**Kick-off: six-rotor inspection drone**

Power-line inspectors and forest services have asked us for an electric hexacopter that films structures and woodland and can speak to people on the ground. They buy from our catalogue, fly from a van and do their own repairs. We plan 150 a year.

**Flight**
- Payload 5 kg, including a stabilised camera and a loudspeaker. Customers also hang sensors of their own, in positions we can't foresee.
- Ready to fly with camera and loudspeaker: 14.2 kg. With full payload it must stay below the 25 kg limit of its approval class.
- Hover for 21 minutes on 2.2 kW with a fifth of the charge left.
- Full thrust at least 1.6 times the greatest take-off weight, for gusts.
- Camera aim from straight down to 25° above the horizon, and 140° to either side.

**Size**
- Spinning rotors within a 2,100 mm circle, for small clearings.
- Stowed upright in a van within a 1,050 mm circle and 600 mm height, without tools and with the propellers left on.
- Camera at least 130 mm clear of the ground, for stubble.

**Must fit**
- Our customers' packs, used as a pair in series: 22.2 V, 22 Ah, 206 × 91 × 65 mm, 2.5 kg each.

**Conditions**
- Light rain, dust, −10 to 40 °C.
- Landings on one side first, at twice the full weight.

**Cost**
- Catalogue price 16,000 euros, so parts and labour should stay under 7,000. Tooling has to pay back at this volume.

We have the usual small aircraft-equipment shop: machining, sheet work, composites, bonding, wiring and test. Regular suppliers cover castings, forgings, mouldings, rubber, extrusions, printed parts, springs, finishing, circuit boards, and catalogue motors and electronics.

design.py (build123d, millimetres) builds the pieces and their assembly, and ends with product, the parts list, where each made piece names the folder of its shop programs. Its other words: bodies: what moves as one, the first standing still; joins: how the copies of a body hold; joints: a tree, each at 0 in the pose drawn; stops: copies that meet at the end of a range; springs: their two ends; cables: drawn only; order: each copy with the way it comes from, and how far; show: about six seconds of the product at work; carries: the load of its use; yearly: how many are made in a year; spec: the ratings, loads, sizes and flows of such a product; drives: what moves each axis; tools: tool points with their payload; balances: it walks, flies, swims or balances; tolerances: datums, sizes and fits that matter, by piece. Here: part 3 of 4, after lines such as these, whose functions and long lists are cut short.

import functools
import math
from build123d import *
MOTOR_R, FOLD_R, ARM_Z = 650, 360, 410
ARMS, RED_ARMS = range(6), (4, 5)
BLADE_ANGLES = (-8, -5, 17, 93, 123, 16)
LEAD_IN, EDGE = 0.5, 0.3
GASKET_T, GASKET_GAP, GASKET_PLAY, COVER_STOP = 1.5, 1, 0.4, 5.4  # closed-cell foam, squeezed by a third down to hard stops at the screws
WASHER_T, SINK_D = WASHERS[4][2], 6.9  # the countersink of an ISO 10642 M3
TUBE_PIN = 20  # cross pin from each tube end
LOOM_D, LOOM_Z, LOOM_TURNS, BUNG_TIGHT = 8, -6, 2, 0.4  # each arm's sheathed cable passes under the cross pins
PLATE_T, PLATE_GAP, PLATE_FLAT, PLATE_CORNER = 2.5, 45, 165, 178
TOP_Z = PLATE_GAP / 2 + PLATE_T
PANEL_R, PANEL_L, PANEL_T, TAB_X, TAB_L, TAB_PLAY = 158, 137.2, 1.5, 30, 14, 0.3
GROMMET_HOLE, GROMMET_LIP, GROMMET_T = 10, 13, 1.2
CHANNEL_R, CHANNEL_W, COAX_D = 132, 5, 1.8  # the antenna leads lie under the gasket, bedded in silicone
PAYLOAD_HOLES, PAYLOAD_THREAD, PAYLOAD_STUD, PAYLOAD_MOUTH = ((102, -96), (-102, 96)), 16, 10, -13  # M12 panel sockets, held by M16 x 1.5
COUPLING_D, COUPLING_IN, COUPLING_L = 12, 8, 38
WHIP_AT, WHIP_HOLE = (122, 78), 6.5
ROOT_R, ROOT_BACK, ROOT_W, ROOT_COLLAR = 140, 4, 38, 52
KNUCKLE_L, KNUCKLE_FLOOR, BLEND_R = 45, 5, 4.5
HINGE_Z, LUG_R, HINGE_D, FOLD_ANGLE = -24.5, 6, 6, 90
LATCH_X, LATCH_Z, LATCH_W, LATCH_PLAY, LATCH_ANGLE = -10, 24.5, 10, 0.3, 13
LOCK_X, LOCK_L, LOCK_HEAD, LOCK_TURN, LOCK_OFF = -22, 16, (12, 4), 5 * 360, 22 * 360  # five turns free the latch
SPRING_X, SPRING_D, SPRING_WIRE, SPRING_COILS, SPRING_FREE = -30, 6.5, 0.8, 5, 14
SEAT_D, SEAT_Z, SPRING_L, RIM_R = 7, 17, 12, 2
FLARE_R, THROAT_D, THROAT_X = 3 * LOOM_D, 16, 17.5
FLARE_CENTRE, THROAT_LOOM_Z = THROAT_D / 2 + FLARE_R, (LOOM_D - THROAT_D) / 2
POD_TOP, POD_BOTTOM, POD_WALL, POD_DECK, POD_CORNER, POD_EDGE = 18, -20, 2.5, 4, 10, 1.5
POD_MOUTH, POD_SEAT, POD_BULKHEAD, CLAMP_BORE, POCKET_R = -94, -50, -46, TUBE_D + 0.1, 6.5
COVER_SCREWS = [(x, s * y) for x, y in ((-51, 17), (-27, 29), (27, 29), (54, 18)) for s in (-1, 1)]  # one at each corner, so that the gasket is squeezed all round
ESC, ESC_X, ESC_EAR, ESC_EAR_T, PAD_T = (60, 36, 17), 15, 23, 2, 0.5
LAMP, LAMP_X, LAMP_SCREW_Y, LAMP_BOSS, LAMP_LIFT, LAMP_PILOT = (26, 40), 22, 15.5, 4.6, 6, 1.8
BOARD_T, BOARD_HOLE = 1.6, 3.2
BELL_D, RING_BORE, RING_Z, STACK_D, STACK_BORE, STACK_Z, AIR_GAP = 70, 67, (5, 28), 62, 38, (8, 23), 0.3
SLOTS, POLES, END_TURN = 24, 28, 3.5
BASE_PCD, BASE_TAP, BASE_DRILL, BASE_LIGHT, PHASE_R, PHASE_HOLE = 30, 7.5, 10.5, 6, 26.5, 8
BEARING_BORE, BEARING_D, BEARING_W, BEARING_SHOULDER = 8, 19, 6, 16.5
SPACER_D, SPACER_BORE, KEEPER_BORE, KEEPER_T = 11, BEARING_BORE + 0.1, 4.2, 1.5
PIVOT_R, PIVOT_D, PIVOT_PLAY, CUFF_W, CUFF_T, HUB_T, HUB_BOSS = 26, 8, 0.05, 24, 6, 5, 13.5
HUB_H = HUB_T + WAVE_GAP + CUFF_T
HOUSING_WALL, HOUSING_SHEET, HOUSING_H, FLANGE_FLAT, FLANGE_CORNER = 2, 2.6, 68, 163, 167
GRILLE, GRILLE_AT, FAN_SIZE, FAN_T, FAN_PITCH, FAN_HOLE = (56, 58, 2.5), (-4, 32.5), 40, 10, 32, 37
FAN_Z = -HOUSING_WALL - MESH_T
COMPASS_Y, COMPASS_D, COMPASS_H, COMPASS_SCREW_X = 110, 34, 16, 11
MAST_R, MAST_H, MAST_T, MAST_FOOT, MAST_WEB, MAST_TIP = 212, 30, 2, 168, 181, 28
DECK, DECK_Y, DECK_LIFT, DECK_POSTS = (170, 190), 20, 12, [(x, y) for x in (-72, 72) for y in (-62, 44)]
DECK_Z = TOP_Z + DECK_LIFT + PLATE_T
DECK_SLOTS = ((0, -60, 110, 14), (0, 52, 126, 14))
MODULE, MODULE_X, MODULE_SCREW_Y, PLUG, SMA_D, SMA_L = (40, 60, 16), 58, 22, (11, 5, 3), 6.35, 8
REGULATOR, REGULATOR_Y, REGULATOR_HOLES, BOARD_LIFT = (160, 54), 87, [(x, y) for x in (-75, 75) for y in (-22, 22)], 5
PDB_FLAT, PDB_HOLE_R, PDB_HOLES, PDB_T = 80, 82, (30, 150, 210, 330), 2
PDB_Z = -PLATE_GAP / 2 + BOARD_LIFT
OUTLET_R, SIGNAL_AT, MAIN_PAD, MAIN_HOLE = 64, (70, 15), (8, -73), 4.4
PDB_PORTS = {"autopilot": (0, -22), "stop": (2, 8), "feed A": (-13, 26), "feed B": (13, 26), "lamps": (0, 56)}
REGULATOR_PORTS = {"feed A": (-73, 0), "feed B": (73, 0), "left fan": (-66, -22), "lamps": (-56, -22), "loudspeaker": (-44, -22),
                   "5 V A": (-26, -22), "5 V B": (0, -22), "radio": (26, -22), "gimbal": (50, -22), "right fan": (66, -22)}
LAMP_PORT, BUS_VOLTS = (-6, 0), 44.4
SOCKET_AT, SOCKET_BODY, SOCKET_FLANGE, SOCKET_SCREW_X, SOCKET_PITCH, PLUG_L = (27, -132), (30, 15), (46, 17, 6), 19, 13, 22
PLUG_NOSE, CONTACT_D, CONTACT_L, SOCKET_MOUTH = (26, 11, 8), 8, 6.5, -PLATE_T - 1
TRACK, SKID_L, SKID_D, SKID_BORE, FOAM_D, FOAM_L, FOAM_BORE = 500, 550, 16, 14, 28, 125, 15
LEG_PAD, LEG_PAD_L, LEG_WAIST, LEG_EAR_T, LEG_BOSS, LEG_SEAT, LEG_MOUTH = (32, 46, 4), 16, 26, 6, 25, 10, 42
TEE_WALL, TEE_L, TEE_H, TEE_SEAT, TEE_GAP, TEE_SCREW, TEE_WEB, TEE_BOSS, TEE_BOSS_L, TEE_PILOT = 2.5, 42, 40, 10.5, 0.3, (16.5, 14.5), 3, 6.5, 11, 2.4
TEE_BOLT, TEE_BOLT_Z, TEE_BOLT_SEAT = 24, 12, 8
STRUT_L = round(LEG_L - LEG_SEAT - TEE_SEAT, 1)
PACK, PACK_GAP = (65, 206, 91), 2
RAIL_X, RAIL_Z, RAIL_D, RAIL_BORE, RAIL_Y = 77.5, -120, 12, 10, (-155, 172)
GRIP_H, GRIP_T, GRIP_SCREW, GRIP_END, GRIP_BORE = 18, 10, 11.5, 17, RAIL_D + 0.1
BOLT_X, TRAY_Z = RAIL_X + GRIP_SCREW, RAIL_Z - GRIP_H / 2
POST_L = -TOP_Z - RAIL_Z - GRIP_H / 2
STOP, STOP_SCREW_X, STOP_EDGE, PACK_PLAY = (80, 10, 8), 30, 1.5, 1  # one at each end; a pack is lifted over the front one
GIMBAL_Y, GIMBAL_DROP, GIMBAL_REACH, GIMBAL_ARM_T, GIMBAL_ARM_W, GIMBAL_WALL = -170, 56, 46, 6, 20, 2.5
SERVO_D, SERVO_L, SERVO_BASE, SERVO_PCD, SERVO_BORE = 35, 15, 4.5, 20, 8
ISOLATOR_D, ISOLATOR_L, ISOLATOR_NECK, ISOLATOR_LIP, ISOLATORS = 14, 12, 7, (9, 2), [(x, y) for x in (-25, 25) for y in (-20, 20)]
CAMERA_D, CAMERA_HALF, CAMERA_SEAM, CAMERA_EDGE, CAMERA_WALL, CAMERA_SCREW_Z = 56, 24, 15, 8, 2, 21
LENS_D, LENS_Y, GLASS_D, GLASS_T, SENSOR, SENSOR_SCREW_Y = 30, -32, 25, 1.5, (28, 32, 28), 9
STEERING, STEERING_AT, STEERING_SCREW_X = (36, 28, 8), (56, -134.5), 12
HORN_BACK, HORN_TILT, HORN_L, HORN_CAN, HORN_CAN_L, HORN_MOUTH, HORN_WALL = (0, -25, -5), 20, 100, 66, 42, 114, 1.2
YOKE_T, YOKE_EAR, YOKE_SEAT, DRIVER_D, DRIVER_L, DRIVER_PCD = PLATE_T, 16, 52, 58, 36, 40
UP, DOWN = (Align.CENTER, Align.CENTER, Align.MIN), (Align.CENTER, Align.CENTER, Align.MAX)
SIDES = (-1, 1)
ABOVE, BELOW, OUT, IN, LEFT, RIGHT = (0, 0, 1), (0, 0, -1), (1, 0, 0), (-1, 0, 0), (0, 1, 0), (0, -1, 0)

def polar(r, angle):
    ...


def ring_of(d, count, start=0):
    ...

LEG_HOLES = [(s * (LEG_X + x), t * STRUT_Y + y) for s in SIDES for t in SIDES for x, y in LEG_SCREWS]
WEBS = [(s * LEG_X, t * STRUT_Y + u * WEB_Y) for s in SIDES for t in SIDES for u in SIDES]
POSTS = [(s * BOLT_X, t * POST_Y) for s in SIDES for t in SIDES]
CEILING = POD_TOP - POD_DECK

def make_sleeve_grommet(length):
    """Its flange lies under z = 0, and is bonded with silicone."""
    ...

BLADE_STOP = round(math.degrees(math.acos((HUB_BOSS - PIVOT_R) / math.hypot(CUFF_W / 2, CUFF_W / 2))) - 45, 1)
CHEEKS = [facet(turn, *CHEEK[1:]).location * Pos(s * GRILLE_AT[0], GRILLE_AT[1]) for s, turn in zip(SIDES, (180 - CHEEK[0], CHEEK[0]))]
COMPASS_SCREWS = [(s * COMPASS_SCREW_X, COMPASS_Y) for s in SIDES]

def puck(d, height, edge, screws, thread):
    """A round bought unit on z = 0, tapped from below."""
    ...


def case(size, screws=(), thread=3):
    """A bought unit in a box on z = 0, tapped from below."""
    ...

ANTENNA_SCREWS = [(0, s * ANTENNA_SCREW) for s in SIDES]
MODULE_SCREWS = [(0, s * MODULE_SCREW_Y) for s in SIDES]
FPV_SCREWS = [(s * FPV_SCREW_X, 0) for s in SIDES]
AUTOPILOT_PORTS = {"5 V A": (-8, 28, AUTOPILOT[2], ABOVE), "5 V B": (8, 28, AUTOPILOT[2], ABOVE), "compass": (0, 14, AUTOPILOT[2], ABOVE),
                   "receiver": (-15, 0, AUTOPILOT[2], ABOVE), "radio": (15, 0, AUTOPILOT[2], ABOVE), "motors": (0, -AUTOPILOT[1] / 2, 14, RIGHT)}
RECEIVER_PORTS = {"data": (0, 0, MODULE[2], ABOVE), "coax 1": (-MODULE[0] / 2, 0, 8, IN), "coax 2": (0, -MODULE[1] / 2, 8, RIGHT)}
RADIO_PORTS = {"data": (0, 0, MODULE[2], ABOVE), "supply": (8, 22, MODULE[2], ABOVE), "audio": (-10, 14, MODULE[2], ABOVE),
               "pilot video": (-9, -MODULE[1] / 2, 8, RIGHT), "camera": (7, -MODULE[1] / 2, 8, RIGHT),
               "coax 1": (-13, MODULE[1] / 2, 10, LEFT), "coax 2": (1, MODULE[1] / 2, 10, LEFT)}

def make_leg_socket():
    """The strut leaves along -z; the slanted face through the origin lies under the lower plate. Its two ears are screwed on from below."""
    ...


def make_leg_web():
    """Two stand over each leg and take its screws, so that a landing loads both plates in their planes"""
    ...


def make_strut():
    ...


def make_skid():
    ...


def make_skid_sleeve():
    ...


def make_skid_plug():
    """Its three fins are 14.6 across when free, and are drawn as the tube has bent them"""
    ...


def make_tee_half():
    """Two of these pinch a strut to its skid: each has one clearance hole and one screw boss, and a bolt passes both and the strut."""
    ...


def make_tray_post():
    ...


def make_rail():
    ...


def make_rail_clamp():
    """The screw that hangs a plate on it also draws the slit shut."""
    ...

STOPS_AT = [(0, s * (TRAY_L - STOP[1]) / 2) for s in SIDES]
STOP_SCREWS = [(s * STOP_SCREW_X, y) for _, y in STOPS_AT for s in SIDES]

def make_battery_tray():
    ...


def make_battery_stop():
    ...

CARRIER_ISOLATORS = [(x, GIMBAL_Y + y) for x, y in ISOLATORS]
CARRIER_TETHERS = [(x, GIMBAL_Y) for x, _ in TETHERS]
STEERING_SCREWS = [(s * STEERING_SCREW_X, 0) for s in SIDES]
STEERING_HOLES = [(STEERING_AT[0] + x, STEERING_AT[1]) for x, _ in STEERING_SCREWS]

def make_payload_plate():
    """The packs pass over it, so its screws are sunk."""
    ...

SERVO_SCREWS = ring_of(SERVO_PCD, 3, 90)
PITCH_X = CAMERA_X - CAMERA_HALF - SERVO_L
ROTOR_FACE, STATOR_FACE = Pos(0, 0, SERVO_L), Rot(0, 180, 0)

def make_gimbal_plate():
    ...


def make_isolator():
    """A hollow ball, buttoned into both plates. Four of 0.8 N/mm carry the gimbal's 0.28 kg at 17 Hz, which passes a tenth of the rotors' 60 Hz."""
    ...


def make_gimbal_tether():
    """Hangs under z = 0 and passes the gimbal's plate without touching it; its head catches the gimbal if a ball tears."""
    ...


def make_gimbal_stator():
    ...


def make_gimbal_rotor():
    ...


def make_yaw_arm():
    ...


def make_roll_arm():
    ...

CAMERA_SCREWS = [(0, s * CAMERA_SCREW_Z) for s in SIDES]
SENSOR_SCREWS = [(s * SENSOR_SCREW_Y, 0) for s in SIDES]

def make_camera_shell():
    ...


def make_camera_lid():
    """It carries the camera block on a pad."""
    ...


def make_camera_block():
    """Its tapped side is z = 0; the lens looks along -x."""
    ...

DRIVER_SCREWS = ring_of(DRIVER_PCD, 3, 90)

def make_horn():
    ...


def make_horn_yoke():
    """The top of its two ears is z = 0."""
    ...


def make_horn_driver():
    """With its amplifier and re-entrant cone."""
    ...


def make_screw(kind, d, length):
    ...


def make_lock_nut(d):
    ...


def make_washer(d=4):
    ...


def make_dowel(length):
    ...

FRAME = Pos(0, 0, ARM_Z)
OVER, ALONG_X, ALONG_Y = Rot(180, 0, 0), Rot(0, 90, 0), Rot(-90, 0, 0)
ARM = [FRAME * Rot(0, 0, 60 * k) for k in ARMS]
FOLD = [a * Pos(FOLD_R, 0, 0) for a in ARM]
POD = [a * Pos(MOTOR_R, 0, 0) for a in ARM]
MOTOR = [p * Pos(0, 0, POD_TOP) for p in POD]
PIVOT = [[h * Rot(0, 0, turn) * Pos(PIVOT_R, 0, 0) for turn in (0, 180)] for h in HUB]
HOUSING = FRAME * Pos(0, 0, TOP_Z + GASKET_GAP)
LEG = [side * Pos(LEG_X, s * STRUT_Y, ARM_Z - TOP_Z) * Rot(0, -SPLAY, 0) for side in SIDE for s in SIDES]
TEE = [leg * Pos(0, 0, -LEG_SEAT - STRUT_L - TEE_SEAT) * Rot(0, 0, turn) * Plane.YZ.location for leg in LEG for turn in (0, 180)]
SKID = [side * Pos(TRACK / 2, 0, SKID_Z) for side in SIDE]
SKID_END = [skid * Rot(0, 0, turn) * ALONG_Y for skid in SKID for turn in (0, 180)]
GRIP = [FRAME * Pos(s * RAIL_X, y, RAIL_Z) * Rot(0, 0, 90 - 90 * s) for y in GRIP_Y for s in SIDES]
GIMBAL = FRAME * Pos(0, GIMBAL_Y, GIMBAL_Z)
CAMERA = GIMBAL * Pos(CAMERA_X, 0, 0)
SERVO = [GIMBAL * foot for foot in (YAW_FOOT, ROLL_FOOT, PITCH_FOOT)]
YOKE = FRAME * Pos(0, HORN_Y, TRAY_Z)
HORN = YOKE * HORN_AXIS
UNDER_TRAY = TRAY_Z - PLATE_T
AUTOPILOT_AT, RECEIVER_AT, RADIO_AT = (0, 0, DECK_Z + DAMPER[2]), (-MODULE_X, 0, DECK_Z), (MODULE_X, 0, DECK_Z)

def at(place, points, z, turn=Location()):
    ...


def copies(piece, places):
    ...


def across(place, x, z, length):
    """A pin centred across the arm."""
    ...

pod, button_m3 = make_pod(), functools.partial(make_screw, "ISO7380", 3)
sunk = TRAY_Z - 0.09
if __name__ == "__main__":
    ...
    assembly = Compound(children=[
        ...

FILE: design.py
        HOUSING * Pos(0, COMPASS_Y, HOUSING_H) * puck(COMPASS_D, COMPASS_H, 6, [(x, 0) for x, _ in COMPASS_SCREWS], 3),  # Compass-1
        *copies(button_m3(6), at(HOUSING, COMPASS_SCREWS, HOUSING_H - HOUSING_WALL, OVER)),  # Compass screw
        # Landing gear
        *copies(make_leg_socket(), LEG),  # Leg socket
        *copies(make_screw("ISO4762", 4, 16), at(FRAME, LEG_HOLES, -TOP_Z - LEG_EAR_T, OVER)),  # Leg screw
        *copies(make_leg_web(), at(FRAME, WEBS, -PLATE_GAP / 2)),  # Leg web
        *copies(make_screw("ISO7380", 4, 10), at(FRAME, WEBS, TOP_Z)),  # Web screw
        *copies(make_strut(), [leg * Pos(0, 0, -LEG_SEAT - STRUT_L) for leg in LEG]),  # Strut
        *copies(make_dowel(24), [across(leg, 0, -LEG_SEAT - TUBE_PIN, 24) for leg in LEG]),  # Strut pin
        *copies(make_tee_half(), TEE),  # Tee half
        *copies(make_screw("TAPPING", 2.9, 13), [t * Pos(-TEE_SCREW[0], TEE_SCREW[1], TEE_WEB) for t in TEE]),  # Tee screw
        *copies(button_m3(30), [t * Pos(0, TEE_BOLT, TEE_BOLT_Z) for t in TEE[::2]]),  # Tee bolt
        *copies(make_lock_nut(3), [t * Pos(0, TEE_BOLT, TEE_BOLT_Z) for t in TEE[1::2]]),  # Tee nut
        *copies(make_skid(), [across(s, 0, 0, SKID_L) for s in SKID]),  # Skid
        *copies(make_skid_sleeve(), [e * Pos(0, 0, SKID_L / 2 - FOAM_L) for e in SKID_END]),  # Skid sleeve
        *copies(make_skid_plug(), [e * Pos(0, 0, SKID_L / 2) for e in SKID_END]),  # Skid plug
        # Battery bay and rails
        *copies(make_tray_post(), at(FRAME, POSTS, -TOP_Z - POST_L)),  # Tray post
        *copies(make_screw("ISO7380", 4, 12), at(FRAME, POSTS, -PLATE_GAP / 2)),  # Post screw
        *copies(make_rail(), [FRAME * Pos(s * RAIL_X, RAIL_Y[0], RAIL_Z) * ALONG_Y for s in SIDES]),  # Rail
        *copies(make_rail_clamp(), GRIP),  # Rail clamp
        *copies(make_washer(), [g * Pos(GRIP_SCREW, 0, -GRIP_H / 2 - PLATE_T) * OVER for g in GRIP]),  # Rail washer
        *copies(make_screw("ISO4762", 4, 30), [g * Pos(GRIP_SCREW, 0, -GRIP_H / 2 - PLATE_T - WASHER_T) * OVER for g in GRIP]),  # Rail screw
        *copies(make_washer(), [g * Pos(GRIP_SCREW, 0, GRIP_H / 2) for g in GRIP[4:]]),  # Nut washer
        *copies(make_lock_nut(4), [g * Pos(GRIP_SCREW, 0, GRIP_H / 2 + WASHER_T) for g in GRIP[4:]]),  # Rail nut
        FRAME * Pos(0, 0, UNDER_TRAY) * make_battery_tray(),  # Battery tray-1
        *copies(make_battery_stop(), at(FRAME, STOPS_AT, TRAY_Z)),  # Battery stop
        *copies(make_screw("TAPPING", 2.9, 9.5), at(FRAME, STOP_SCREWS, UNDER_TRAY, OVER)),  # Stop screw
        # Gimbal
        FRAME * Pos(0, 0, UNDER_TRAY) * make_payload_plate(),  # Payload plate-1
        FRAME * Pos(*STEERING_AT, UNDER_TRAY) * OVER * case(STEERING, STEERING_SCREWS),  # Gimbal controller-1
        *copies(make_screw("ISO10642", 3, 6), at(FRAME, STEERING_HOLES, sunk)),  # Payload screw
        *copies(make_isolator(), at(FRAME, CARRIER_ISOLATORS, UNDER_TRAY - ISOLATOR_L / 2)),  # Isolator
        GIMBAL * Pos(0, 0, GIMBAL_DROP + SERVO_L) * make_gimbal_plate(),  # Gimbal plate-1
        *copies(make_gimbal_tether(), at(FRAME, CARRIER_TETHERS, UNDER_TRAY)),  # Gimbal tether
        *copies(make_screw("ISO10642", 3, 8), at(FRAME, CARRIER_TETHERS, sunk)),  # Tether screw
        *copies(make_gimbal_stator(), SERVO),  # Gimbal stator
        *copies(make_gimbal_rotor(), SERVO),  # Gimbal rotor
        *copies(make_screw("ISO7380", 2.5, 6), [q for s in SERVO for face in (STATOR_FACE, ROTOR_FACE) for q in at(s * face, SERVO_SCREWS, GIMBAL_WALL)]),  # Gimbal screw
        GIMBAL * make_yaw_arm(),  # Yaw arm-1
        GIMBAL * make_roll_arm(),  # Roll arm-1
        CAMERA * make_camera_shell(),  # Camera shell-1
        CAMERA * make_camera_lid(),  # Camera lid-1
        CAMERA * Plane((SENSOR[0] / 2, 0, 0), x_dir=(0, 1, 0), z_dir=(-1, 0, 0)).location * make_camera_block(),  # Camera block-1
        CAMERA * Pos(0, LENS_Y + LEAD_IN, 0) * ALONG_Y * Cylinder(GLASS_D / 2, GLASS_T, align=UP),  # Camera window-1
        *copies(make_screw("ISO7380", 2.5, 8), at(CAMERA * Plane.YZ.location, SENSOR_SCREWS, CAMERA_SEAM + CAMERA_WALL)),  # Camera screw
        *copies(make_screw("TAPPING", 2.2, 9.5), at(CAMERA * Plane.YZ.location, CAMERA_SCREWS, CAMERA_SEAM + CAMERA_WALL)),  # Lid screw
        # Loudspeaker
        YOKE * make_horn_yoke(),  # Horn yoke-1
        HORN * Pos(0, 0, -YOKE_T) * make_sleeve_grommet(YOKE_T),  # Horn grommet-1
        HORN * make_horn(),  # Horn-1
        HORN * Pos(0, 0, HORN_WALL) * make_horn_driver(),  # Horn driver-1
        *copies(button_m3(10), at(HORN, DRIVER_SCREWS, -YOKE_T, OVER)),  # Driver screw
    ])


# ---------------------------------------------------------------- product

def named(piece, count, k=0):
    """The k-th set of so many copies."""
    return [f"{piece}-{k * count + i + 1}" for i in range(count)]


def point(place, x=0, y=0, z=0):
    return [round(v, 3) for v in (place * Pos(x, y, z)).position]


def heading(place, x=0, y=0, z=0):
    return [round(v, 6) for v in ((place * Pos(x, y, z)).position - place.position).normalized()]


def put(names, way=None, travel=30, place=FRAME):
    step = {"put": [names] if isinstance(names, str) else list(names)}
    return {**step, "from": heading(place, *way), "travel": travel} if way else step


def group(name, way, travel, *steps, place=FRAME):
    return [{"group": name, "steps": [s for step in steps for s in (step if isinstance(step, list) else [step])]}, put(f"@{name}", way, travel, place)]


def made(folder, material, finish, **more):
    return {"folder": folder, "material": material, "finish": finish, **more}


def threaded(d, span, male=False, place=(0, 0)):
    pitch = {2.5: 0.45, 3: 0.5, 4: 0.7, SMA_D: 0.706, 7: 0.75, COUPLING_D: 1, PAYLOAD_THREAD: 1.5}[d]
    return {"male": male, "d": d, "pitch": pitch, "from": [*place, span[0]], "to": [*place, span[1]]}


def unit(name, grams, finish, screws=(), thread=3, span=(0, 6), male=False, **more):
    threads = [threaded(thread, span, male, place) for place in screws]
    return {"bought": name, "grams": grams, "finish": finish, **({"threads": threads} if threads else {}), **more}


def pod_name(k):
    return f"Red pod-{RED_ARMS.index(k) + 1}" if k in RED_ARMS else f"Black pod-{k + 1}"


def blade_names(k):
    return named(f"Propeller blade {'CW' if k % 2 else 'CCW'}", 2, k // 2)


LAMINATE, CARBON, ALU, SHEET, STAINLESS, NYLON = "phenolic laminate", "carbon fibre", "aluminium 6061-T6", "aluminium 5052-H32", "stainless steel 303", "PA6-GF30"
BLACK, RED, PAINTED = "#1e1e20 anodised aluminium", "#b4162a anodised aluminium", "#1e1e20 paint"
WEAVE, GREY, WHITE = "#2a2a2c plastic", "#a4a9ad plastic", "#e8e8e4 plastic"
GIMBAL_MOTOR = "gimbal motor 2804, 35 x 15, hollow shaft, 12 V 1.3 A, with bearings and magnetic encoder"
ROTOR_MOTOR = "frameless outrunner motor 6215, 24 slots 28 poles, 170 rpm/V, 44.4 V 30 A 1100 W"

# Screws are A2 stainless. Those in tapped metal get thread-locker; those across a slit are set by torque, 0.6 N m (M3) and 1 N m (M4)
# The pod covers' screws have a nylon patch instead, since the liquid cracks polycarbonate, and are set to 0.15 N m
SCREWS = {
    "ISO7380 M2.5x6": ("Antenna screw", "Gimbal screw"), "ISO7380 M2.5x8": ("Camera screw",),
    "ISO7380 M3x6": ("Controller screw", "Module screw", "Pilot camera screw", "Compass screw"),
    "ISO7380 M3x8": ("Pillar screw", "Lower root screw", "Upper root screw", "Cover screw", "Socket screw", "Deck screw"),
    "ISO7380 M3x10": ("Bracket screw", "Driver screw"), "ISO7380 M3x12": ("Housing screw",), "ISO7380 M3x14": ("Board screw",), "ISO7380 M3x20": ("Fan screw",),
    "ISO7380 M3x30": ("Tee bolt",), "ISO7380 M4x8": ("Shaft screw",), "ISO7380 M4x10": ("Pivot screw", "Web screw"), "ISO7380 M4x12": ("Post screw",),
    "ISO10642 M3x6": ("Payload screw",), "ISO10642 M3x8": ("Tether screw",), "ISO10642 M4x10": ("Motor screw",),
    "ISO4762 M3x16": ("Clamp screw",), "ISO4762 M3x20": ("Propeller screw",), "ISO4762 M4x16": ("Leg screw",), "ISO4762 M4x30": ("Rail screw",),
    "TAPPING 2.2x6.5": ("Lamp screw",), "TAPPING 2.2x9.5": ("Lid screw",), "TAPPING 2.9x9.5": ("Stop screw",), "TAPPING 2.9x13": ("Tee screw",),
    "ISO2338 3x18": ("Latch pin",), "ISO2338 3x24": ("Strut pin",), "ISO2338 3x36": ("Root pin", "Knuckle pin", "Pod pin"),
    "ISO10511 M3": ("Board nut", "Fan nut", "Tee nut"), "ISO10511 M4": ("Rail nut",), "ISO7040 M6": ("Hinge nut",),
    "ISO7089 M3": ("Housing washer",), "ISO7089 M4": ("Rail washer", "Nut washer"), "ISO7089 M5": ("Gasket stop",), "ISO7089 M6": ("Hinge washer",),
    "BEARING 698": ("Bearing outer ring", "Bearing inner ring"),
}

PIECES = {
    **{name: made(name.lower().replace(" ", "_"), material, finish) for names, material, finish in (
        (("Lower plate", "Upper plate", "Side panel", "Nose panel", "Tail panel", "Avionics deck", "Battery tray", "Payload plate", "Gimbal plate",
          "Rail"), LAMINATE, WEAVE),
        (("Inner tube", "Outer tube", "Strut", "Skid"), CARBON, WEAVE),
        (("Root block", "Inner knuckle", "Outer knuckle", "Latch", "Motor base", "Bell", "Propeller hub", "Propeller plate", "Leg socket", "Rail clamp"), ALU, BLACK),
        (("Frame pillar", "Leg web", "Tray post", "Gimbal tether", "Bell spacer", "Bearing sleeve"), ALU, "aluminium"),
        (("Antenna bracket",), SHEET, "aluminium"),
        (("Horn yoke",), SHEET, BLACK),
        (("Horn",), SHEET, PAINTED),
        (("Hinge pin", "Motor shaft", "Thrust washer"), STAINLESS, "stainless steel"),
        (("Latch spring",), "stainless steel 304", "stainless steel"),
        (("Hinge bush", "Battery stop"), "acetal (POM)", "black plastic"),
        (("Propeller blade CCW", "Propeller blade CW", "Tee half"), NYLON, WEAVE),
        (("Pod cover",), "PC", "clear"),
        (("Root bung",), "rubber EPDM", "black rubber"),
        (("Pod gasket", "Housing gasket", "Skid sleeve"), "foam", "black rubber"),
        (("Housing",), "ASA", GREY),
        (("Vent grille", "Yaw arm", "Roll arm"), "PA12", "black plastic"),
        (("Camera shell", "Camera lid"), "PA12", WHITE),
        (("Distribution board", "Regulator board", "Lamp board"), "FR4", "green"),
    ) for name in names},
    "Black pod": made("pod", ALU, BLACK),
    "Red pod": made("pod", ALU, RED),
    "Loom guide": made("loom_guide", "acetal (POM)", "black plastic"),
    **{name: {"bought": size} for size, names in SCREWS.items() for name in names},
    "Stator": unit(ROTOR_MOTOR, 165, "copper"),
    "Magnet ring": unit(ROTOR_MOTOR, 95, PAINTED),
    "Speed controller": unit("potted brushless speed controller, 12S 50 V, 60 A, its current limit set to 30 A", 75, "#35507a paint"),
    "Thermal pad": unit("thermal gap pad 0.5, 3 W/mK", 2, "#7d8590 plastic", material="silicone"),
    "Phase grommet": unit("sleeve grommet 10 x 4", 0.4, "black rubber", material="rubber EPDM"),
    "Disc spring": unit("disc spring DIN 2093 A 12.5 x 6.2 x 0.7", 0.5, "blackened steel", material="spring steel"),
    "Wave washer": unit("single-turn wave spring 16 x 11.3 x 0.25, free height 2.3, 45 N at 1.6", 0.2, "stainless steel", material="spring steel"),
    "Lock screw": unit("knurled thumb screw M4 x 16, head 12, with a nylon locking patch", 4.5, "stainless steel", [(0, 0)], 4, (0, LOCK_L), male=True),
    "Payload socket": unit("panel socket M12 Y-coded, 6 A and Ethernet, with two plugged leads", 22, "stainless steel",
                           threads=[threaded(PAYLOAD_THREAD, (0, PAYLOAD_STUD), True), threaded(COUPLING_D, (PAYLOAD_MOUTH, PAYLOAD_MOUTH + COUPLING_IN + 1))]),
    "Payload nut": unit("panel nut M16 x 1.5", 3, "stainless steel", [(0, 0)], PAYLOAD_THREAD, (0, 3)),
    "Payload plug": unit("moulded plug M12 Y-coded, 6 A and Ethernet", 16, "black plastic", [(0, 0)], COUPLING_D, (0, COUPLING_IN), male=True),
    "Horn grommet": unit("sleeve grommet 10 x 2.5", 0.3, "black rubber", material="rubber EPDM"),
    "Board spacer": unit("nylon spacer 6 x 3.2 x 5", 0.1, WHITE, material="PA6"),
    "Deck spacer": unit("hexagon spacer M3 x 12, aluminium", 0.6, "aluminium", [(0, 0)], span=(0, DECK_LIFT)),
    "Battery": unit("lithium-polymer battery 6S 22.2 V 22 Ah 25C, with protection board and thermistor", 2500, "#26262a plastic"),
    "Battery strap": unit("rubber-faced hook-and-loop cinch strap 20 x 650 with buckle", 18, "black fabric", material="fabric"),
    "Battery socket": unit("anti-spark panel socket, 2 poles, 110 A, 300 A peak", 18, "black plastic", [(s * SOCKET_SCREW_X, 0) for s in SIDES]),
    "Battery plug": unit("anti-spark plug, 2 poles, 110 A, 300 A peak", 18, "black plastic"),
    "Pack fuse": unit("fuse 250 A 58 V DC in a covered holder with two copper tags", 30, "black plastic", [(0, 0)]),
    "Autopilot": unit("flight controller module 5 V 2.5 W, with two supply inputs, gyroscopes, accelerometers and barometer", 75, "#d8701c plastic"),
    "Autopilot damper": unit("self-adhesive gel damper 12 x 12 x 5", 0.8, "#4a78b8 rubber", material="silicone"),
    "Satellite receiver": unit("dual-antenna RTK satellite receiver module 5 V 1 W", 50, "aluminium", MODULE_SCREWS),
    "Satellite antenna": unit("helical satellite antenna 27 x 58", 22, WHITE, ANTENNA_SCREWS, 2.5),
    "Compass": unit("compass module 5 V 0.1 W", 14, WHITE, [(x, 0) for x, _ in COMPASS_SCREWS]),
    "Radio link": unit("control, telemetry, video and voice radio module 12 V 4 W, with Ethernet and audio ports", 75, "#3a3d42 paint", MODULE_SCREWS),
    "Radio antenna": unit("stub antenna 2.4 GHz on an SMA bulkhead", 10, "black plastic", [(0, 0)], SMA_D, (0, SMA_L), male=True),
    "Antenna nut": unit("SMA nut 1/4-36", 0.5, "brass", [(0, 0)], SMA_D, (0, 2)),
    "Pilot camera": unit("pilot's camera module 12 V 1.5 W", 35, "#b8bcc0 plastic", FPV_SCREWS),
    "Arming button": unit("sealed latching push button switch M7, 12 V 0.5 A", 3, "red plastic", [(0, 0)], 7, (0, 5), male=True),
    "Button nut": unit("panel nut M7 x 0.75", 0.7, "stainless steel", [(0, 0)], 7, (0, 2)),
    "Fan": unit("fan 40 x 40 x 10, 12 V 0.8 W", 14, "black plastic", material="PBT-GF30"),
    "Fan mesh": unit("water-repellent filter mesh 40 x 40", 0.4, "black fabric", material="fabric"),
    "Outlet mesh": unit("water-repellent filter mesh 84 x 48", 1, "black fabric", material="fabric"),
    "Skid plug": unit("ribbed tube plug for 16 x 14", 2.3, "black plastic", material="HDPE"),
    "Isolator": unit("hollow silicone damper ball 14 x 12, 0.8 N/mm", 1, "black rubber", material="silicone"),
    "Gimbal controller": unit("three-axis gimbal controller module 12 V 4.5 A, 1.5 A a motor, with Ethernet to the camera", 18, "black plastic", STEERING_SCREWS),
    "Gimbal stator": unit(GIMBAL_MOTOR, 26, PAINTED, SERVO_SCREWS, 2.5, (0, SERVO_BASE)),
    "Gimbal rotor": unit(GIMBAL_MOTOR, 16, PAINTED, SERVO_SCREWS, 2.5, (SERVO_L - SERVO_BASE, SERVO_L)),
    "Camera block": unit("zoom camera block with inertial sensor and Ethernet video, 12 V 2 W", 55, "black plastic", SENSOR_SCREWS, 2.5),
    "Camera window": unit("glass window 25 x 1.5", 1.8, "#10141c plastic", material="glass"),
    "Horn driver": unit("loudspeaker driver with amplifier and line input, 12 V 20 W", 380, "#303034 plastic", DRIVER_SCREWS, span=(0, 7)),
}

BODIES, JOINS, JOINTS, STOPS, SPRINGS, DRIVES = {"frame": ["Lower plate-1"]}, [], [], [], [], []
PARKED = [round((90 - BLADE_ANGLES[k] + 60 * k) % 360) * (-1) ** k for k in ARMS]
LAID_BACK = [{f"blade {2 * k + 1}": 90, f"blade {2 * k + 2}": -90} for k in ARMS]

for k in ARMS:
    n, pod_k, arm, latch, lock, rotor = k + 1, pod_name(k), f"arm {k + 1}", f"latch {k + 1}", f"lock {k + 1}", f"rotor {k + 1}"
    BODIES[arm] = [pod_k, f"Knuckle pin-{n + len(ARMS)}", f"Loom guide-{n + len(ARMS)}", *(c for piece, count in (
        ("Outer knuckle", 1), ("Hinge pin", 1), ("Hinge washer", 1), ("Disc spring", 1), ("Hinge nut", 1), ("Outer tube", 1), ("Pod pin", 1), ("Clamp screw", 2),
        ("Thermal pad", 1), ("Speed controller", 1), ("Controller screw", 2), ("Phase grommet", 1), ("Pod gasket", 1), ("Pod cover", 1), ("Cover screw", len(COVER_SCREWS)),
        ("Lamp board", 1), ("Lamp screw", 2), ("Motor base", 1), ("Motor screw", 4), ("Stator", 1), ("Bearing outer ring", 2)) for c in named(piece, count, k))]
    BODIES[latch], BODIES[lock] = [f"Latch-{n}"], [f"Lock screw-{n}"]
    BODIES[rotor] = [c for piece, count in (
        ("Bell", 1), ("Magnet ring", 1), ("Motor shaft", 1), ("Bearing inner ring", 2), ("Bearing sleeve", 1), ("Bell spacer", 1), ("Thrust washer", 1), ("Shaft screw", 1),
        ("Propeller hub", 1), ("Wave washer", 2), ("Propeller plate", 1), ("Pivot screw", 2), ("Propeller screw", 4)) for c in named(piece, count, k)]
    JOINS += [
        [f"Inner tube-{n}", f"Root block-{n}", "glue"], [f"Inner tube-{n}", f"Inner knuckle-{n}", "glue"], [f"Outer tube-{n}", f"Outer knuckle-{n}", "glue"],
        [f"Root pin-{n}", f"Root block-{n}", "press"], [f"Knuckle pin-{n}", f"Inner knuckle-{n}", "press"], [f"Latch pin-{n}", f"Inner knuckle-{n}", "press"],
        [f"Knuckle pin-{n + len(ARMS)}", f"Outer knuckle-{n}", "press"], [f"Pod pin-{n}", pod_k, "press"], [pod_k, f"Outer tube-{n}", "clamp"],
        [f"Hinge pin-{n}", f"Outer knuckle-{n}", "press"], [f"Phase grommet-{n}", pod_k, "glue"], [f"Stator-{n}", f"Motor base-{n}", "glue"],
        [f"Magnet ring-{n}", f"Bell-{n}", "glue"], [f"Motor shaft-{n}", f"Bell-{n}", "press"], [f"Root bung-{n}", f"Root block-{n}", "press"],
        *([c, f"Inner knuckle-{n}", "press"] for c in named("Hinge bush", 2, k)),
        *([c, f"Motor base-{n}", "press"] for c in named("Bearing outer ring", 2, k)),
    ]
    JOINTS += [
        {"name": latch, "type": "hinge", "on": "frame", "moves": latch, "at": point(FOLD[k], LATCH_X, 0, LATCH_Z), "axis": heading(FOLD[k], *RIGHT), "range": [0, LATCH_ANGLE],
         "after": {lock: LOCK_TURN}},
        {"name": lock, "type": "screw", "on": latch, "moves": lock, "at": point(FOLD[k], LOCK_X, 0, LATCH_Z), "axis": list(ABOVE), "pitch": 0.7, "range": [0, LOCK_OFF], "comes_out": True},
        {"name": f"fold {n}", "type": "hinge", "on": "frame", "moves": arm, "at": point(FOLD[k], 0, 0, HINGE_Z), "axis": heading(FOLD[k], *LEFT), "range": [0, FOLD_ANGLE],
         "after": {lock: LOCK_TURN, latch: LATCH_ANGLE, rotor: PARKED[k], **LAID_BACK[k]}, "holds_by": [f"Latch-{n}", f"Outer knuckle-{n}"]},
        {"name": rotor, "type": "hinge", "on": arm, "moves": rotor, "at": point(MOTOR[k]), "axis": [0, 0, (-1) ** k]},
    ]
    for name, blade, washer, pivot in zip(LAID_BACK[k], blade_names(k), named("Wave washer", 2, k), PIVOT[k]):
        BODIES[name] = [blade]
        JOINTS += [{"name": name, "type": "hinge", "on": rotor, "moves": name, "at": point(pivot, z=HUB_H - CUFF_T / 2), "axis": list(ABOVE),
                    "range": [-BLADE_STOP, BLADE_STOP], "holds_by": [washer, blade]}]
        STOPS += [{"joint": name, "at": s * BLADE_STOP, "between": [blade, f"Propeller hub-{n}"]} for s in SIDES]
    STOPS += [{"joint": f"fold {n}", "at": end, "between": [f"Outer knuckle-{n}", f"Inner knuckle-{n}"]} for end in (0, FOLD_ANGLE)]
    STOPS += [{"joint": latch, "at": 0, "between": [f"Latch-{n}", f"Outer knuckle-{n}"]}, {"joint": latch, "at": LATCH_ANGLE, "between": [f"Latch-{n}", f"Inner knuckle-{n}"]},
              {"joint": lock, "at": 0, "between": [f"Lock screw-{n}", f"Inner knuckle-{n}"]}]
    SPRINGS += [{"copy": f"Latch spring-{n}", "from": ["frame", point(FOLD[k], SPRING_X, 0, SEAT_Z)], "to": [latch, point(FOLD[k], SPRING_X, 0, SEAT_Z + SPRING_L)]}]
    # Direct drive at 0.056 N m/A: 15 A lift 32 N at 3600 rpm, the hover with a full payload; 30 A lift 61 N at 5000 rpm
    DRIVES += [{"joint": rotor, "by": [f"Stator-{n}", f"Magnet ring-{n}"], "rated": 0.85, "peak": 1.7, "speed": 30000, "brake": False}]

BODIES["gimbal yaw"] = ["Yaw arm-1", "Gimbal rotor-1", "Gimbal stator-2", *named("Gimbal screw", 3, 1), *named("Gimbal screw", 3, 2)]
BODIES["gimbal roll"] = ["Roll arm-1", "Gimbal rotor-2", "Gimbal stator-3", *named("Gimbal screw", 3, 3), *named("Gimbal screw", 3, 4)]
BODIES["camera"] = ["Camera shell-1", "Gimbal rotor-3", "Camera lid-1", "Camera block-1", "Camera window-1", *named("Gimbal screw", 3, 5), *named("Camera screw", 2), *named("Lid screw", 2)]
for n, (name, on, moves, axis, span) in enumerate((("yaw", "frame", "gimbal yaw", ABOVE, [-165, 165]), ("roll", "gimbal yaw", "gimbal roll", RIGHT, [-40, 40]),
                                                   ("pitch", "gimbal roll", "camera", IN, [-90, 30])), 1):
    JOINTS += [{"name": name, "type": "hinge", "on": on, "moves": moves, "at": point(GIMBAL), "axis": list(axis), "range": span}]
    DRIVES += [{"joint": name, "by": [f"Gimbal stator-{n}", f"Gimbal rotor-{n}"], "rated": 0.03, "peak": 0.05, "speed": 90, "brake": False}]

for k in range(len(LEG)):
    JOINS += [[f"Strut-{k + 1}", f"Leg socket-{k + 1}", "glue"], [f"Strut pin-{k + 1}", f"Leg socket-{k + 1}", "press"],
              [f"Skid sleeve-{k + 1}", f"Skid-{k // 2 + 1}", "press"], [f"Skid plug-{k + 1}", f"Skid-{k // 2 + 1}", "press"],
              *([half, tube_k, "clamp"] for half in named("Tee half", 2, k) for tube_k in (f"Strut-{k + 1}", f"Skid-{k // 2 + 1}"))]
JOINS += [[f"Rail clamp-{k + 1}", f"Rail-{k % 2 + 1}", "clamp"] for k in range(len(GRIP))]
JOINS += [[pad, other, "glue"] for pad in named("Autopilot damper", 4) for other in ("Avionics deck-1", "Autopilot-1")]
# The straps close by hook and loop and the plugs hold by their sprung contacts; both are undone by hand
JOINS += [[strap, other, "tie"] for strap in named("Battery strap", 2) for other in (*named("Battery", 2), "Battery tray-1")]
JOINS += [[f"Battery plug-{n}", f"Battery socket-{n}", "press"] for n in (1, 2)]
JOINS += [[ball, plate, "snap"] for ball in named("Isolator", 4) for plate in ("Payload plate-1", "Gimbal plate-1")]
JOINS += [["Outlet mesh-1", "Lower plate-1", "glue"], ["Horn grommet-1", "Horn yoke-1", "glue"], ["Camera window-1", "Camera shell-1", "glue"]]


def arm_steps(k):
    n, a = k + 1, ARM[k]
    bearings = list(zip(named("Bearing outer ring", 2, k), named("Bearing inner ring", 2, k)))
    motor = group(f"motor {n}", ABOVE, 20, put(f"Motor base-{n}"), put(bearings[0], BELOW), put(f"Bearing sleeve-{n}", ABOVE), put(bearings[1], ABOVE),
                  put(f"Stator-{n}", ABOVE), put(f"Bell spacer-{n}", ABOVE),
                  group(f"bell {n}", ABOVE, 40, put(f"Bell-{n}"), put(f"Magnet ring-{n}", BELOW), put(f"Motor shaft-{n}", ABOVE, 45)),
                  put(f"Thrust washer-{n}", BELOW), put(f"Shaft screw-{n}", BELOW))
    cover = group(f"cover {n}", BELOW, 20, put(f"Pod cover-{n}"), put(f"Lamp board-{n}", ABOVE), put(named("Lamp screw", 2, k), ABOVE))
    pod = group(f"pod {n}", OUT, 60, put(pod_name(k)), motor, put(named("Motor screw", 4, k), BELOW, 50), put(f"Phase grommet-{n}", BELOW, 50), put(f"Thermal pad-{n}", BELOW, 50),
                put(f"Speed controller-{n}", BELOW, 50), put(named("Controller screw", 2, k), BELOW, 50), put(f"Pod gasket-{n}", BELOW), cover, put(named("Cover screw", len(COVER_SCREWS), k), BELOW), place=a)
    outer = group(f"outer arm {n}", OUT, 30, put(f"Outer tube-{n}"), put(f"Loom guide-{n + len(ARMS)}", IN, 25, a), put(f"Outer knuckle-{n}", IN, 50, a),
                  put(f"Knuckle pin-{n + len(ARMS)}", LEFT, 45, a), pod, put(f"Pod pin-{n}", LEFT, 45, a), put(named("Clamp screw", 2, k), RIGHT, 30, a), place=a)
    hinge = [put(f"Hinge pin-{n}", RIGHT, 50, a), *(put(f"{piece}-{n}", LEFT, 20, a) for piece in ("Hinge washer", "Disc spring", "Hinge nut"))]
    latch = [put(f"Latch spring-{n}", ABOVE, 15), put(f"Latch-{n}", ABOVE, 20), put(f"Latch pin-{n}", LEFT, 25, a), put(f"Lock screw-{n}", ABOVE, 20)]
    return group(f"whole arm {n}", ABOVE, 60, put(f"Root block-{n}"), put(f"Inner tube-{n}", OUT, 60, a), put(f"Root pin-{n}", LEFT, 45, a),
                 put(f"Loom guide-{n}", OUT, 25, a), put(f"Inner knuckle-{n}", OUT, 50, a),
                 put(f"Knuckle pin-{n}", LEFT, 45, a), put(f"Hinge bush-{2 * n - 1}", RIGHT, 20, a), put(f"Hinge bush-{2 * n}", LEFT, 20, a), outer, hinge, latch,
                 put(f"Root bung-{n}", IN, 10, a)) + [put(named("Lower root screw", 4, k), BELOW)]


def propeller_steps(k):
    n = k + 1
    return group(f"propeller {n}", ABOVE, 20, put(f"Propeller hub-{n}"), put(named("Wave washer", 2, k), ABOVE), put(blade_names(k), ABOVE),
                 put(f"Propeller plate-{n}", ABOVE), put(named("Pivot screw", 2, k), ABOVE))


def leg_steps(side):
    steps = [put(f"Skid-{side + 1}")]
    for k in (2 * side, 2 * side + 1):
        n, leg, (outer, inner) = k + 1, LEG[k], named("Tee half", 2, k)
        steps += [put(inner, IN, 20, leg),
                  group(f"strut {n}", OUT, 30, put(f"Leg socket-{n}"), put(f"Strut-{n}", BELOW, 40, leg), put(f"Strut pin-{n}", LEFT, 30, leg), place=leg),
                  put(outer, OUT, 20, leg), put(f"Tee screw-{2 * n - 1}", OUT, 20, leg), put(f"Tee screw-{2 * n}", IN, 20, leg),
                  put(f"Tee bolt-{n}", OUT, 35, leg), put(f"Tee nut-{n}", IN, 15, leg),
                  put(f"Skid sleeve-{n}", ABOVE, 140, SKID_END[k]), put(f"Skid plug-{n}", ABOVE, 20, SKID_END[k])]
    return group(f"leg {side + 1}", BELOW, 20, *steps)


def rail_steps(side):
    return group(f"rail {side + 1}", BELOW, 20, put(f"Rail-{side + 1}"), *(put(f"Rail clamp-{2 * k + side + 1}", way, 110)
                                                                          for k, way in ((0, RIGHT), (3, RIGHT), (2, RIGHT), (1, LEFT), (4, LEFT))))


def servo(n, way):
    return put([f"Gimbal stator-{n}", f"Gimbal rotor-{n}"], way, 20)


def servo_screws(k, way):
    return put(named("Gimbal screw", 3, k), way, 12)


ORDER = [
    put("Lower plate-1"),
    put(named("Board spacer", 4), ABOVE), put("Distribution board-1", ABOVE), put(named("Board screw", 4), BELOW), put(named("Board nut", 4), ABOVE),
    put(named("Battery socket", 2), ABOVE), put("Pack fuse-1", ABOVE), put(named("Socket screw", 5), BELOW), put("Outlet mesh-1", ABOVE),
    put(named("Payload socket", 2), BELOW), put(named("Payload nut", 2), ABOVE),
    put(named("Frame pillar", 12), ABOVE), put(named("Pillar screw", 12), BELOW), put(named("Tray post", 4), BELOW), put(named("Post screw", 4), ABOVE),
    put(named("Radio antenna", 2), BELOW), put(named("Antenna nut", 2), ABOVE),
    put(named("Leg web", 8), ABOVE), *leg_steps(0), *leg_steps(1), put(named("Leg screw", 16), BELOW),
    *(step for k in ARMS for step in arm_steps(k)),
    put(named("Side panel", 4), ABOVE, 55),
    *group("nose", ABOVE, 55, put("Nose panel-1"), put("Pilot camera-1", RIGHT), put(named("Pilot camera screw", 2), LEFT)),
    *group("tail", ABOVE, 55, put("Tail panel-1"), put("Arming button-1", RIGHT), put("Button nut-1", LEFT)),
    *group("top", ABOVE, 20, put("Upper plate-1"), put(named("Deck spacer", 4), ABOVE), put(named("Deck screw", 4), BELOW)),
    put(named("Upper root screw", 20), ABOVE), put(named("Web screw", 8), ABOVE),
    *group("deck", ABOVE, 20, put("Avionics deck-1"), put(named("Autopilot damper", 4), ABOVE), put("Autopilot-1", ABOVE), put(["Satellite receiver-1", "Radio link-1"], ABOVE),
           put(named("Module screw", 4), BELOW), put(named("Board spacer", 4, 1), ABOVE), put("Regulator board-1", ABOVE), put(named("Board screw", 4, 1), BELOW), put(named("Board nut", 4, 1), ABOVE)),
    put(named("Deck screw", 4, 1), ABOVE),
    *(step for k in (0, 1) for step in group(f"mast {k + 1}", ABOVE, 20, put(f"Antenna bracket-{k + 1}"),
                                                 put(f"Satellite antenna-{k + 1}", ABOVE), put(named("Antenna screw", 2, k), BELOW, 15))),
    put(named("Bracket screw", 4), ABOVE), put("Housing gasket-1", ABOVE, 100), put(named("Gasket stop", 12), ABOVE),
    *group("housing", ABOVE, 100, put("Housing-1"), put("Compass-1", ABOVE), put(named("Compass screw", 2), BELOW, 80),
           *([put(f"Vent grille-{k + 1}", ABOVE, 20, c), put(named("Fan screw", 4, k), ABOVE, 25, c), put(f"Fan mesh-{k + 1}", BELOW, 20, c), put(f"Fan-{k + 1}", BELOW, 20, c),
              put(named("Fan nut", 4, k), BELOW, 10, c)] for k, c in enumerate(CHEEKS))),
    put(named("Housing washer", 12), ABOVE), put(named("Housing screw", 12), ABOVE),
    *rail_steps(0), *rail_steps(1),
    *group("tray", BELOW, 30, put("Battery tray-1"), put(named("Battery stop", 2), ABOVE), put(named("Stop screw", 4), BELOW)),
    put(named("Rail washer", 4), BELOW), put(named("Rail screw", 4), BELOW, 40),
    *group("payload", BELOW, 20, put("Payload plate-1"), put("Gimbal controller-1", BELOW), put(named("Payload screw", 2), ABOVE), put(named("Isolator", 4), BELOW),
           group("gimbal", BELOW, 20, put("Gimbal plate-1"), servo(1, BELOW), servo_screws(0, ABOVE), put("Yaw arm-1", BELOW), servo_screws(1, BELOW), servo(2, RIGHT), servo_screws(2, LEFT),
                 put("Roll arm-1", RIGHT), servo_screws(3, RIGHT), servo(3, OUT), servo_screws(4, IN), put("Camera shell-1", OUT, 60), servo_screws(5, OUT), put("Camera window-1", RIGHT),
                 group("camera lid", OUT, 45, put("Camera lid-1"), put("Camera block-1", IN), put(named("Camera screw", 2), OUT)), put(named("Lid screw", 2), OUT)),
           put(named("Gimbal tether", 2), BELOW, 20), put(named("Tether screw", 2), ABOVE)),
    *group("loudspeaker", BELOW, 70, put("Horn yoke-1"), put("Horn grommet-1", BELOW, 10, HORN), put("Horn-1", ABOVE, 45, HORN), put("Horn driver-1", ABOVE, 110, HORN),
           put(named("Driver screw", 3), BELOW, 20, HORN)),
    put(named("Rail washer", 10)[4:], BELOW), put(named("Rail screw", 10)[4:], BELOW, 40), put(named("Nut washer", 6), ABOVE, 15), put(named("Rail nut", 6), ABOVE, 15),
    *({"put": [plug], "path": [[0, 0, -12], [3 * x, 0, 0]]} for plug, (x, _) in zip(named("Payload plug", 2), PAYLOAD_HOLES)),
    {"put": named("Battery", 2), "path": [[0, 0, STOP[2] + 0.5], [0, -320, 0]]}, {"put": named("Battery strap", 2), "in_place": "wound"}, put(named("Battery plug", 2), BELOW, 20),
    *(step for k in ARMS for step in propeller_steps(k)), put(named("Propeller screw", 24), ABOVE),
]


def run(body, place, *spots):
    """Points of a cable on one body: (x, y, z, direction)."""
    return [[body, point(place, x, y, z), heading(place, *way)] for x, y, z, way in spots]


def cable(d, colour, *runs):
    return {"d": d, "finish": f"{colour} rubber", "through": [spot for part in runs for spot in part]}


def fixed(d, colour, *spots):
    return cable(d, colour, run("frame", FRAME, *spots))

PDB_TOP, REGULATOR_TOP = PDB_Z + PDB_T, DECK_Z + BOARD_LIFT + BOARD_T
ESC_BACK, PHASE_Z = ESC_X - ESC[0] / 2, 1.5


def coil(start, start_z, end, end_z):
    """Along x from under one cross pin to under the next."""
    lead, steps = 10, 4 * LOOM_TURNS
    length = end - start - 2 * lead
    rise = length / (2 * math.pi * LOOM_TURNS)
    wound = [(start + lead + length * j / steps, *polar(-LOOM_Z, 90 * j - 90), (rise, *polar(-LOOM_Z, 90 * j))) for j in range(1, steps)]
    lifted = [(x, y, z - LOOM_Z + start_z + (end_z - start_z) * j / steps, way) for j, (x, y, z, way) in enumerate(wound, 1)]
    return [(start, 0, start_z, OUT), *lifted, (end, 0, end_z, OUT)]


def arm_cables(k):
    """The 14 AWG pair, the throttle pair and the lamp pair share one polyurethane sheath from the bung to the pod.

    It is heat-set to a coil in each tube: the coils give the length that folding asks, and draw it back out of the joint as the arm is raised.
    It slides through the fold on the two bell mouths, which keep its bend to three diameters however hard the coils pull.
    """
    arm, pin, (x, y) = f"arm {k + 1}", KNUCKLE_FLOOR + TUBE_PIN, SIGNAL_AT
    sheath = (run("frame", ARM[k], (ROOT_R - ROOT_BACK, 0, LOOM_Z, OUT), *coil(ROOT_R + TUBE_PIN, LOOM_Z, FOLD_R - pin, THROAT_LOOM_Z))
              + run("frame", FOLD[k], (-THROAT_X, 0, THROAT_LOOM_Z, OUT)) + run(arm, FOLD[k], (THROAT_X, 0, THROAT_LOOM_Z, OUT))
              + run(arm, ARM[k], *coil(FOLD_R + pin, THROAT_LOOM_Z, MOTOR_R + POD_SEAT - TUBE_PIN, LOOM_Z), (MOTOR_R + POD_BULKHEAD, 0, LOOM_Z, OUT)))

    def from_socket(side):
        return run("frame", ARM[k], (x, side, PDB_TOP, ABOVE), (x, side, PDB_TOP + 10, ABOVE), (x + 12, 0.8 * side, PDB_TOP + 22, (1, -0.02 * side, 0)))

    cables = [cable(LOOM_D, "black", run("frame", ARM[k], (OUTLET_R, 0, PDB_TOP + LOOM_D / 2 + 0.2, OUT), (PDB_FLAT + 16, 0, PDB_TOP + LOOM_D / 2 + 0.2, OUT)), sheath,
                    run(arm, POD[k], (ESC_BACK, 0, 1, OUT))),
              cable(2, "white", from_socket(y), sheath, run(arm, POD[k], (ESC_BACK, 12, 0, OUT)))]
    for s, colour in zip(SIDES, ("yellow", "black")):
        cables += [cable(1.3, colour, from_socket(s - y), sheath, run(arm, POD[k], (LAMP_X + LAMP_PORT[0], s, POD_BOTTOM - GASKET_GAP + LAMP_LIFT + BOARD_T + 2.4, OUT)))]
    for (dx, dy), colour in zip(ring_of(4.1, 3, 180), ("blue", "yellow", "red")):
        cables += [cable(3.5, colour, run(arm, POD[k], (dx - PHASE_R, dy, POD_TOP + STACK_Z[0] - END_TURN, BELOW), (dx - PHASE_R, dy, CEILING - 1.5, BELOW),
                                         (ESC_BACK, dy, PHASE_Z + dx, OUT)))]
    return cables


def power_cables():
    (x, y), top, half = SOCKET_AT, -PLATE_GAP / 2 + SOCKET_FLANGE[2], SOCKET_PITCH / 2
    cables = []  # the pack fuse links the sockets' inner contacts
    for s, colour in zip(SIDES, ("black", "red")):
        px, py = s * MAIN_PAD[0], MAIN_PAD[1]
        ex = s * (x + half)
        cables += [fixed(6.3, colour, (ex, y, top, ABOVE), ((ex + px) / 2, (y + py) / 2, top + 30, (px - ex, py - y, 0)), (px, py, PDB_TOP, BELOW))]
        cables += [fixed(6.3, lead, (s * x + t * half, -PACK[1] / 2, -TOP_Z - PLUG_L - 30, RIGHT), (s * x + t * half, y, SOCKET_MOUTH - PLATE_GAP / 2 - PLUG_L, ABOVE)) for t, lead in zip(SIDES, ("black", "red"))]
    return cables


def avionics_cables():
    def ports(base, table):
        return {name: (*(a + b for a, b in zip(base, place)), way) for name, (*place, way) in table.items()}

    def bow(d, colour, start, stop, top):
        """From one upright socket over to another."""
        return fixed(d, colour, start, ((start[0] + stop[0]) / 2, (start[1] + stop[1]) / 2, top, (stop[0] - start[0], stop[1] - start[1], 0)), (*stop[:3], BELOW))

    def down_the_slot(start, x, top):
        """From an upright socket over to the deck's rear slot, and through the hatch."""
        return start, ((start[0] + x) / 2, (start[1] + rear_slot) / 2, top, (x - start[0], rear_slot - start[1], 0)), (x, rear_slot, slot_z + 10, BELOW), (x, rear_slot, TOP_Z, BELOW)

    def to_payload(k, z):
        """Between the plates, past the legs' webs, and down into a payload socket."""
        x, y = PAYLOAD_HOLES[k]
        return (0.68 * x, 0.76 * y, z, (x, 0.8 * y, 0)), (x, y, PAYLOAD_STUD - TOP_Z, BELOW)

    pdb = {name: (x, y, PDB_TOP, ABOVE) for name, (x, y) in PDB_PORTS.items()}
    regulator = {name: (x, REGULATOR_Y + y, REGULATOR_TOP, ABOVE) for name, (x, y) in REGULATOR_PORTS.items()}
    autopilot, receiver, radio = ports(AUTOPILOT_AT, AUTOPILOT_PORTS), ports(RECEIVER_AT, RECEIVER_PORTS), ports(RADIO_AT, RADIO_PORTS)
    front_slot, rear_slot = (slot[1] for slot in DECK_SLOTS)
    slot_z, channel, roof = DECK_Z - PLATE_T / 2, TOP_Z - PLATE_T / 2, TOP_Z + GASKET_GAP + HOUSING_H
    cables = [
        *(fixed(3, "red", *down_the_slot(regulator[feed], s * 30, 84), (*pdb[feed][:2], PDB_TOP + 14, BELOW), (*pdb[feed][:3], BELOW)) for s, feed in zip(SIDES, ("feed A", "feed B"))),
        fixed(3, "yellow", *down_the_slot(regulator["lamps"], -22, 74), (*pdb["lamps"][:3], BELOW)),
        *(bow(3, "orange", regulator[rail], autopilot[rail], 82) for rail in ("5 V A", "5 V B")), bow(3, "red", regulator["radio"], radio["supply"], 78),
        bow(4, "grey", autopilot["receiver"], receiver["data"], 82), bow(4, "grey", autopilot["radio"], radio["data"], 82),
        fixed(4, "grey", autopilot["motors"], (0, front_slot, slot_z, BELOW), (*pdb["autopilot"][:3], BELOW)),
        fixed(3, "grey", autopilot["compass"], (0, 36, 84, LEFT), (0, COMPASS_Y - 14, 79, LEFT), (0, COMPASS_Y, roof - 3, ABOVE), (0, COMPASS_Y, roof, ABOVE)),
        fixed(3, "white", pdb["stop"], (2, 26, 10, LEFT), (0, PANEL_R - PANEL_T / 2 - 12, 0, LEFT)),
        fixed(3, "grey", radio["pilot video"], (36, front_slot, slot_z - 3, BELOW), (34, front_slot, TOP_Z, BELOW), (16, -80, 12, (-1, -2, 0)), (0, -125, 13, RIGHT),
              (0, -PANEL_R + 3, 0, RIGHT), (0, -PANEL_R - PANEL_T / 2, 0, RIGHT)),
        # aim and zoom go by Ethernet between the radio and the gimbal's socket; speech goes from the radio to the loudspeaker's
        fixed(3, "blue", radio["camera"], (49, front_slot, slot_z - 3, BELOW), (49, front_slot, TOP_Z, BELOW), *to_payload(0, 12)),
        fixed(3, "red", *down_the_slot(regulator["gimbal"], 16, 72), (30, 30, 10, (1, -2, 0)), (52, -40, 9, (1, -4, 0)), *to_payload(0, 8)),
        fixed(2.5, "green", *down_the_slot(radio["audio"], 8, 80), (-14, 54, 12, IN), *to_payload(1, 12)),
        fixed(3, "red", *down_the_slot(regulator["loudspeaker"], -14, 68), (-34, 58, 8, (-3, 1, 0)), *to_payload(1, 8)),
    ]
    across_deck = ((-36, -48, DECK_Z + 3, OUT), (70, -48, DECK_Z + 3, OUT), (102, -18, DECK_Z, (1, 1.2, -0.2)), (CHANNEL_R - 8, 0, TOP_Z + 7, (1, 0, -0.5)))
    for s, fan, aerial, detour, cheek in zip(SIDES, ("left fan", "right fan"), ("coax 1", "coax 2"), ((), across_deck), CHEEKS):
        drop, away = MODULE_X + RADIO_PORTS[aerial][0] - 3, (s, 0, 0)
        cables += [
            cable(3, "black", run("frame", FRAME, regulator[fan], (s * 70, 44, 66, RIGHT), (s * 70, -50, 64, RIGHT)), run("frame", HOUSING * cheek, (0, 0, FAN_Z - FAN_T, ABOVE))),
            fixed(COAX_D, "brown", receiver[aerial], *detour, (s * (CHANNEL_R + 18), 0, channel, away), (s * (MAST_WEB + MAST_T), 0, channel, away), (s * MAST_R, 0, TOP_Z + MAST_H, ABOVE)),
            fixed(2.5, "brown", radio[aerial], (drop, rear_slot + 3, slot_z - 2, BELOW), (drop, rear_slot + 3, 24, BELOW), (drop + 16 * s, 66, 6, (2 * s, 1, 0)),
                  (s * (WHIP_AT[0] - 18), WHIP_AT[1] - 2, 2, away), (s * WHIP_AT[0], WHIP_AT[1], SMA_L - TOP_Z, BELOW)),
        ]
    gimbal_plug, horn_plug = ((x, y, PAYLOAD_MOUTH - COUPLING_L - TOP_Z, BELOW) for x, y in PAYLOAD_HOLES)
    y, z = STEERING_AT[1], UNDER_TRAY - STEERING[2] / 2 - 0.5
    return [*cables, fixed(5, "black", gimbal_plug, (120, -124, -114, (1, -2, -3)), (96, y, z, IN), (STEERING_AT[0] + STEERING[0] / 2, y, z, IN)),
            cable(3, "black", run("frame", FRAME, horn_plug, (-70, 116, -102, (1, 0.2, -0.5)), (-16, 118, TRAY_Z + 2, OUT)),
                  run("frame", HORN, (0, 0, -YOKE_T - GROMMET_T, ABOVE), (0, 0, HORN_WALL, ABOVE)))]


def gimbal_cables():
    """From the controller to each motor's foot and to the camera, side by side through the hollow shafts."""
    top, under, z = GIMBAL_DROP + SERVO_L, GIMBAL_DROP - GIMBAL_ARM_T, UNDER_TRAY - 4
    foot, inside = GIMBAL_REACH + SERVO_L, GIMBAL_REACH - GIMBAL_ARM_T
    back, rim, ear, beside = foot + GIMBAL_ARM_T, SERVO_D / 2, SERVO_BASE / 2, GIMBAL_ARM_W / 2 + 3
    port = STEERING_AT[0] - STEERING[0] / 2

    def through_yaw(k):
        x, y = polar(1.2, 120 * k + 90)
        return (run("frame", FRAME, (port, STEERING_AT[1] + 4 * k, z, IN), (8 + 2 * x, GIMBAL_Y + 15, z + 1, (-1, -2, 0))) + run("frame", GIMBAL, (x, y, top, BELOW))
                + run("gimbal yaw", GIMBAL, (x, y, under + 3, BELOW), (4 + x, 9 + y, under - 6 + k, (1, 2, 0)), (beside, 38, under - 3 + 2.2 * k, LEFT)))

    def through_roll(s):
        return (run("gimbal yaw", GIMBAL, (beside, back + 1 + s, 28, (0, 1, -2)), (5, back + 10, 10 + s, (-1, 0, -2)), (0, back - 1, s, RIGHT))
                + run("gimbal roll", GIMBAL, (0, inside + 3, s, RIGHT), (-8, inside - 5, 5 + s, (-3, -0.5, 2))))

    return [
        cable(2, "black", run("frame", FRAME, (port, STEERING_AT[1] + 8, z, IN)), run("frame", GIMBAL, (0, 32, top - ear, RIGHT), (0, rim, top - ear, RIGHT))),
        cable(2, "black", through_yaw(-1), run("gimbal yaw", GIMBAL, (7, foot - ear - 3, rim + 14, (-0.4, 0.4, -1)), (0, foot - ear, rim, BELOW))),
        cable(2, "black", through_yaw(0), through_roll(-1), run("gimbal roll", GIMBAL, (PITCH_X + 7, 28, 11, (-1, -1.3, 0.2)), (PITCH_X + ear, *polar(rim, 30), (0, *polar(-1, 30))))),
        cable(2, "black", through_yaw(1), through_roll(1), run("gimbal roll", GIMBAL, (PITCH_X - 3, 26, beside + 1, (-1, -0.8, 0)), (PITCH_X - 16, 9, 6, (0, -2, -1.5)), (PITCH_X - 5, 0, 0, OUT)),
              run("camera", CAMERA, (-SENSOR[0] / 2, 0, 0, OUT))),
    ]


# Rails: 44.4 V, 50 A in hover and 150 A at the peak, from two 6S packs in series, each with its own protection and a 250 A fuse as the link between them, through the distribution board.
#   Two latching feeds of 7 A, either of which carries all, go to the regulator board. Its five converters have an input fuse each:
#   5 V A and 5 V B, 1.5 A each; 12 V 1 A for the radio alone; 12 V 4.5 A for the gimbal; 12 V 3.5 A for loudspeaker, lamps and fans.
# Rotor motors: three phase leads from the 60 A controller in the pod, which limits them to 30 A and has two 14 AWG wires and a throttle pair down the arm.
#   Each arm has a 40 A 58 V blade fuse of its own, so that a short leaves five rotors running.
# Arming button: pushed in, it holds all six throttle lines low on the distribution board, whatever the autopilot sends, and the controllers stop.
# Arm lamps: 12 V behind a 1 A fuse, through the distribution board, by a pair down the arm. Fans: 12 V behind a 0.5 A fuse.
# Gimbal: 12 V from the regulator board and Ethernet from the radio, by its payload socket, to its controller; from there a cable to each motor
# with its encoder (1.3 A), and one with supply and Ethernet to the camera.
# Loudspeaker: 12 V behind a 2.5 A fuse and speech from the radio's audio port, by its payload socket.
# Radio: it feeds the pilot's camera and has a coaxial lead to each stub antenna.
# Autopilot: each 5 V rail by a plug of its own; it feeds the satellite receiver and compass, and reads the shunt and the arming button.
CABLES = [*(c for k in ARMS for c in arm_cables(k)), *power_cables(), *avionics_cables(), *gimbal_cables()]

# The sleeve between the inner rings and the shoulders between the outer rings agree within the bearings' end play
SLEEVE_R, SHOULDER_R = (SPACER_D + SPACER_BORE) / 4, (BEARING_D + BEARING_SHOULDER) / 4
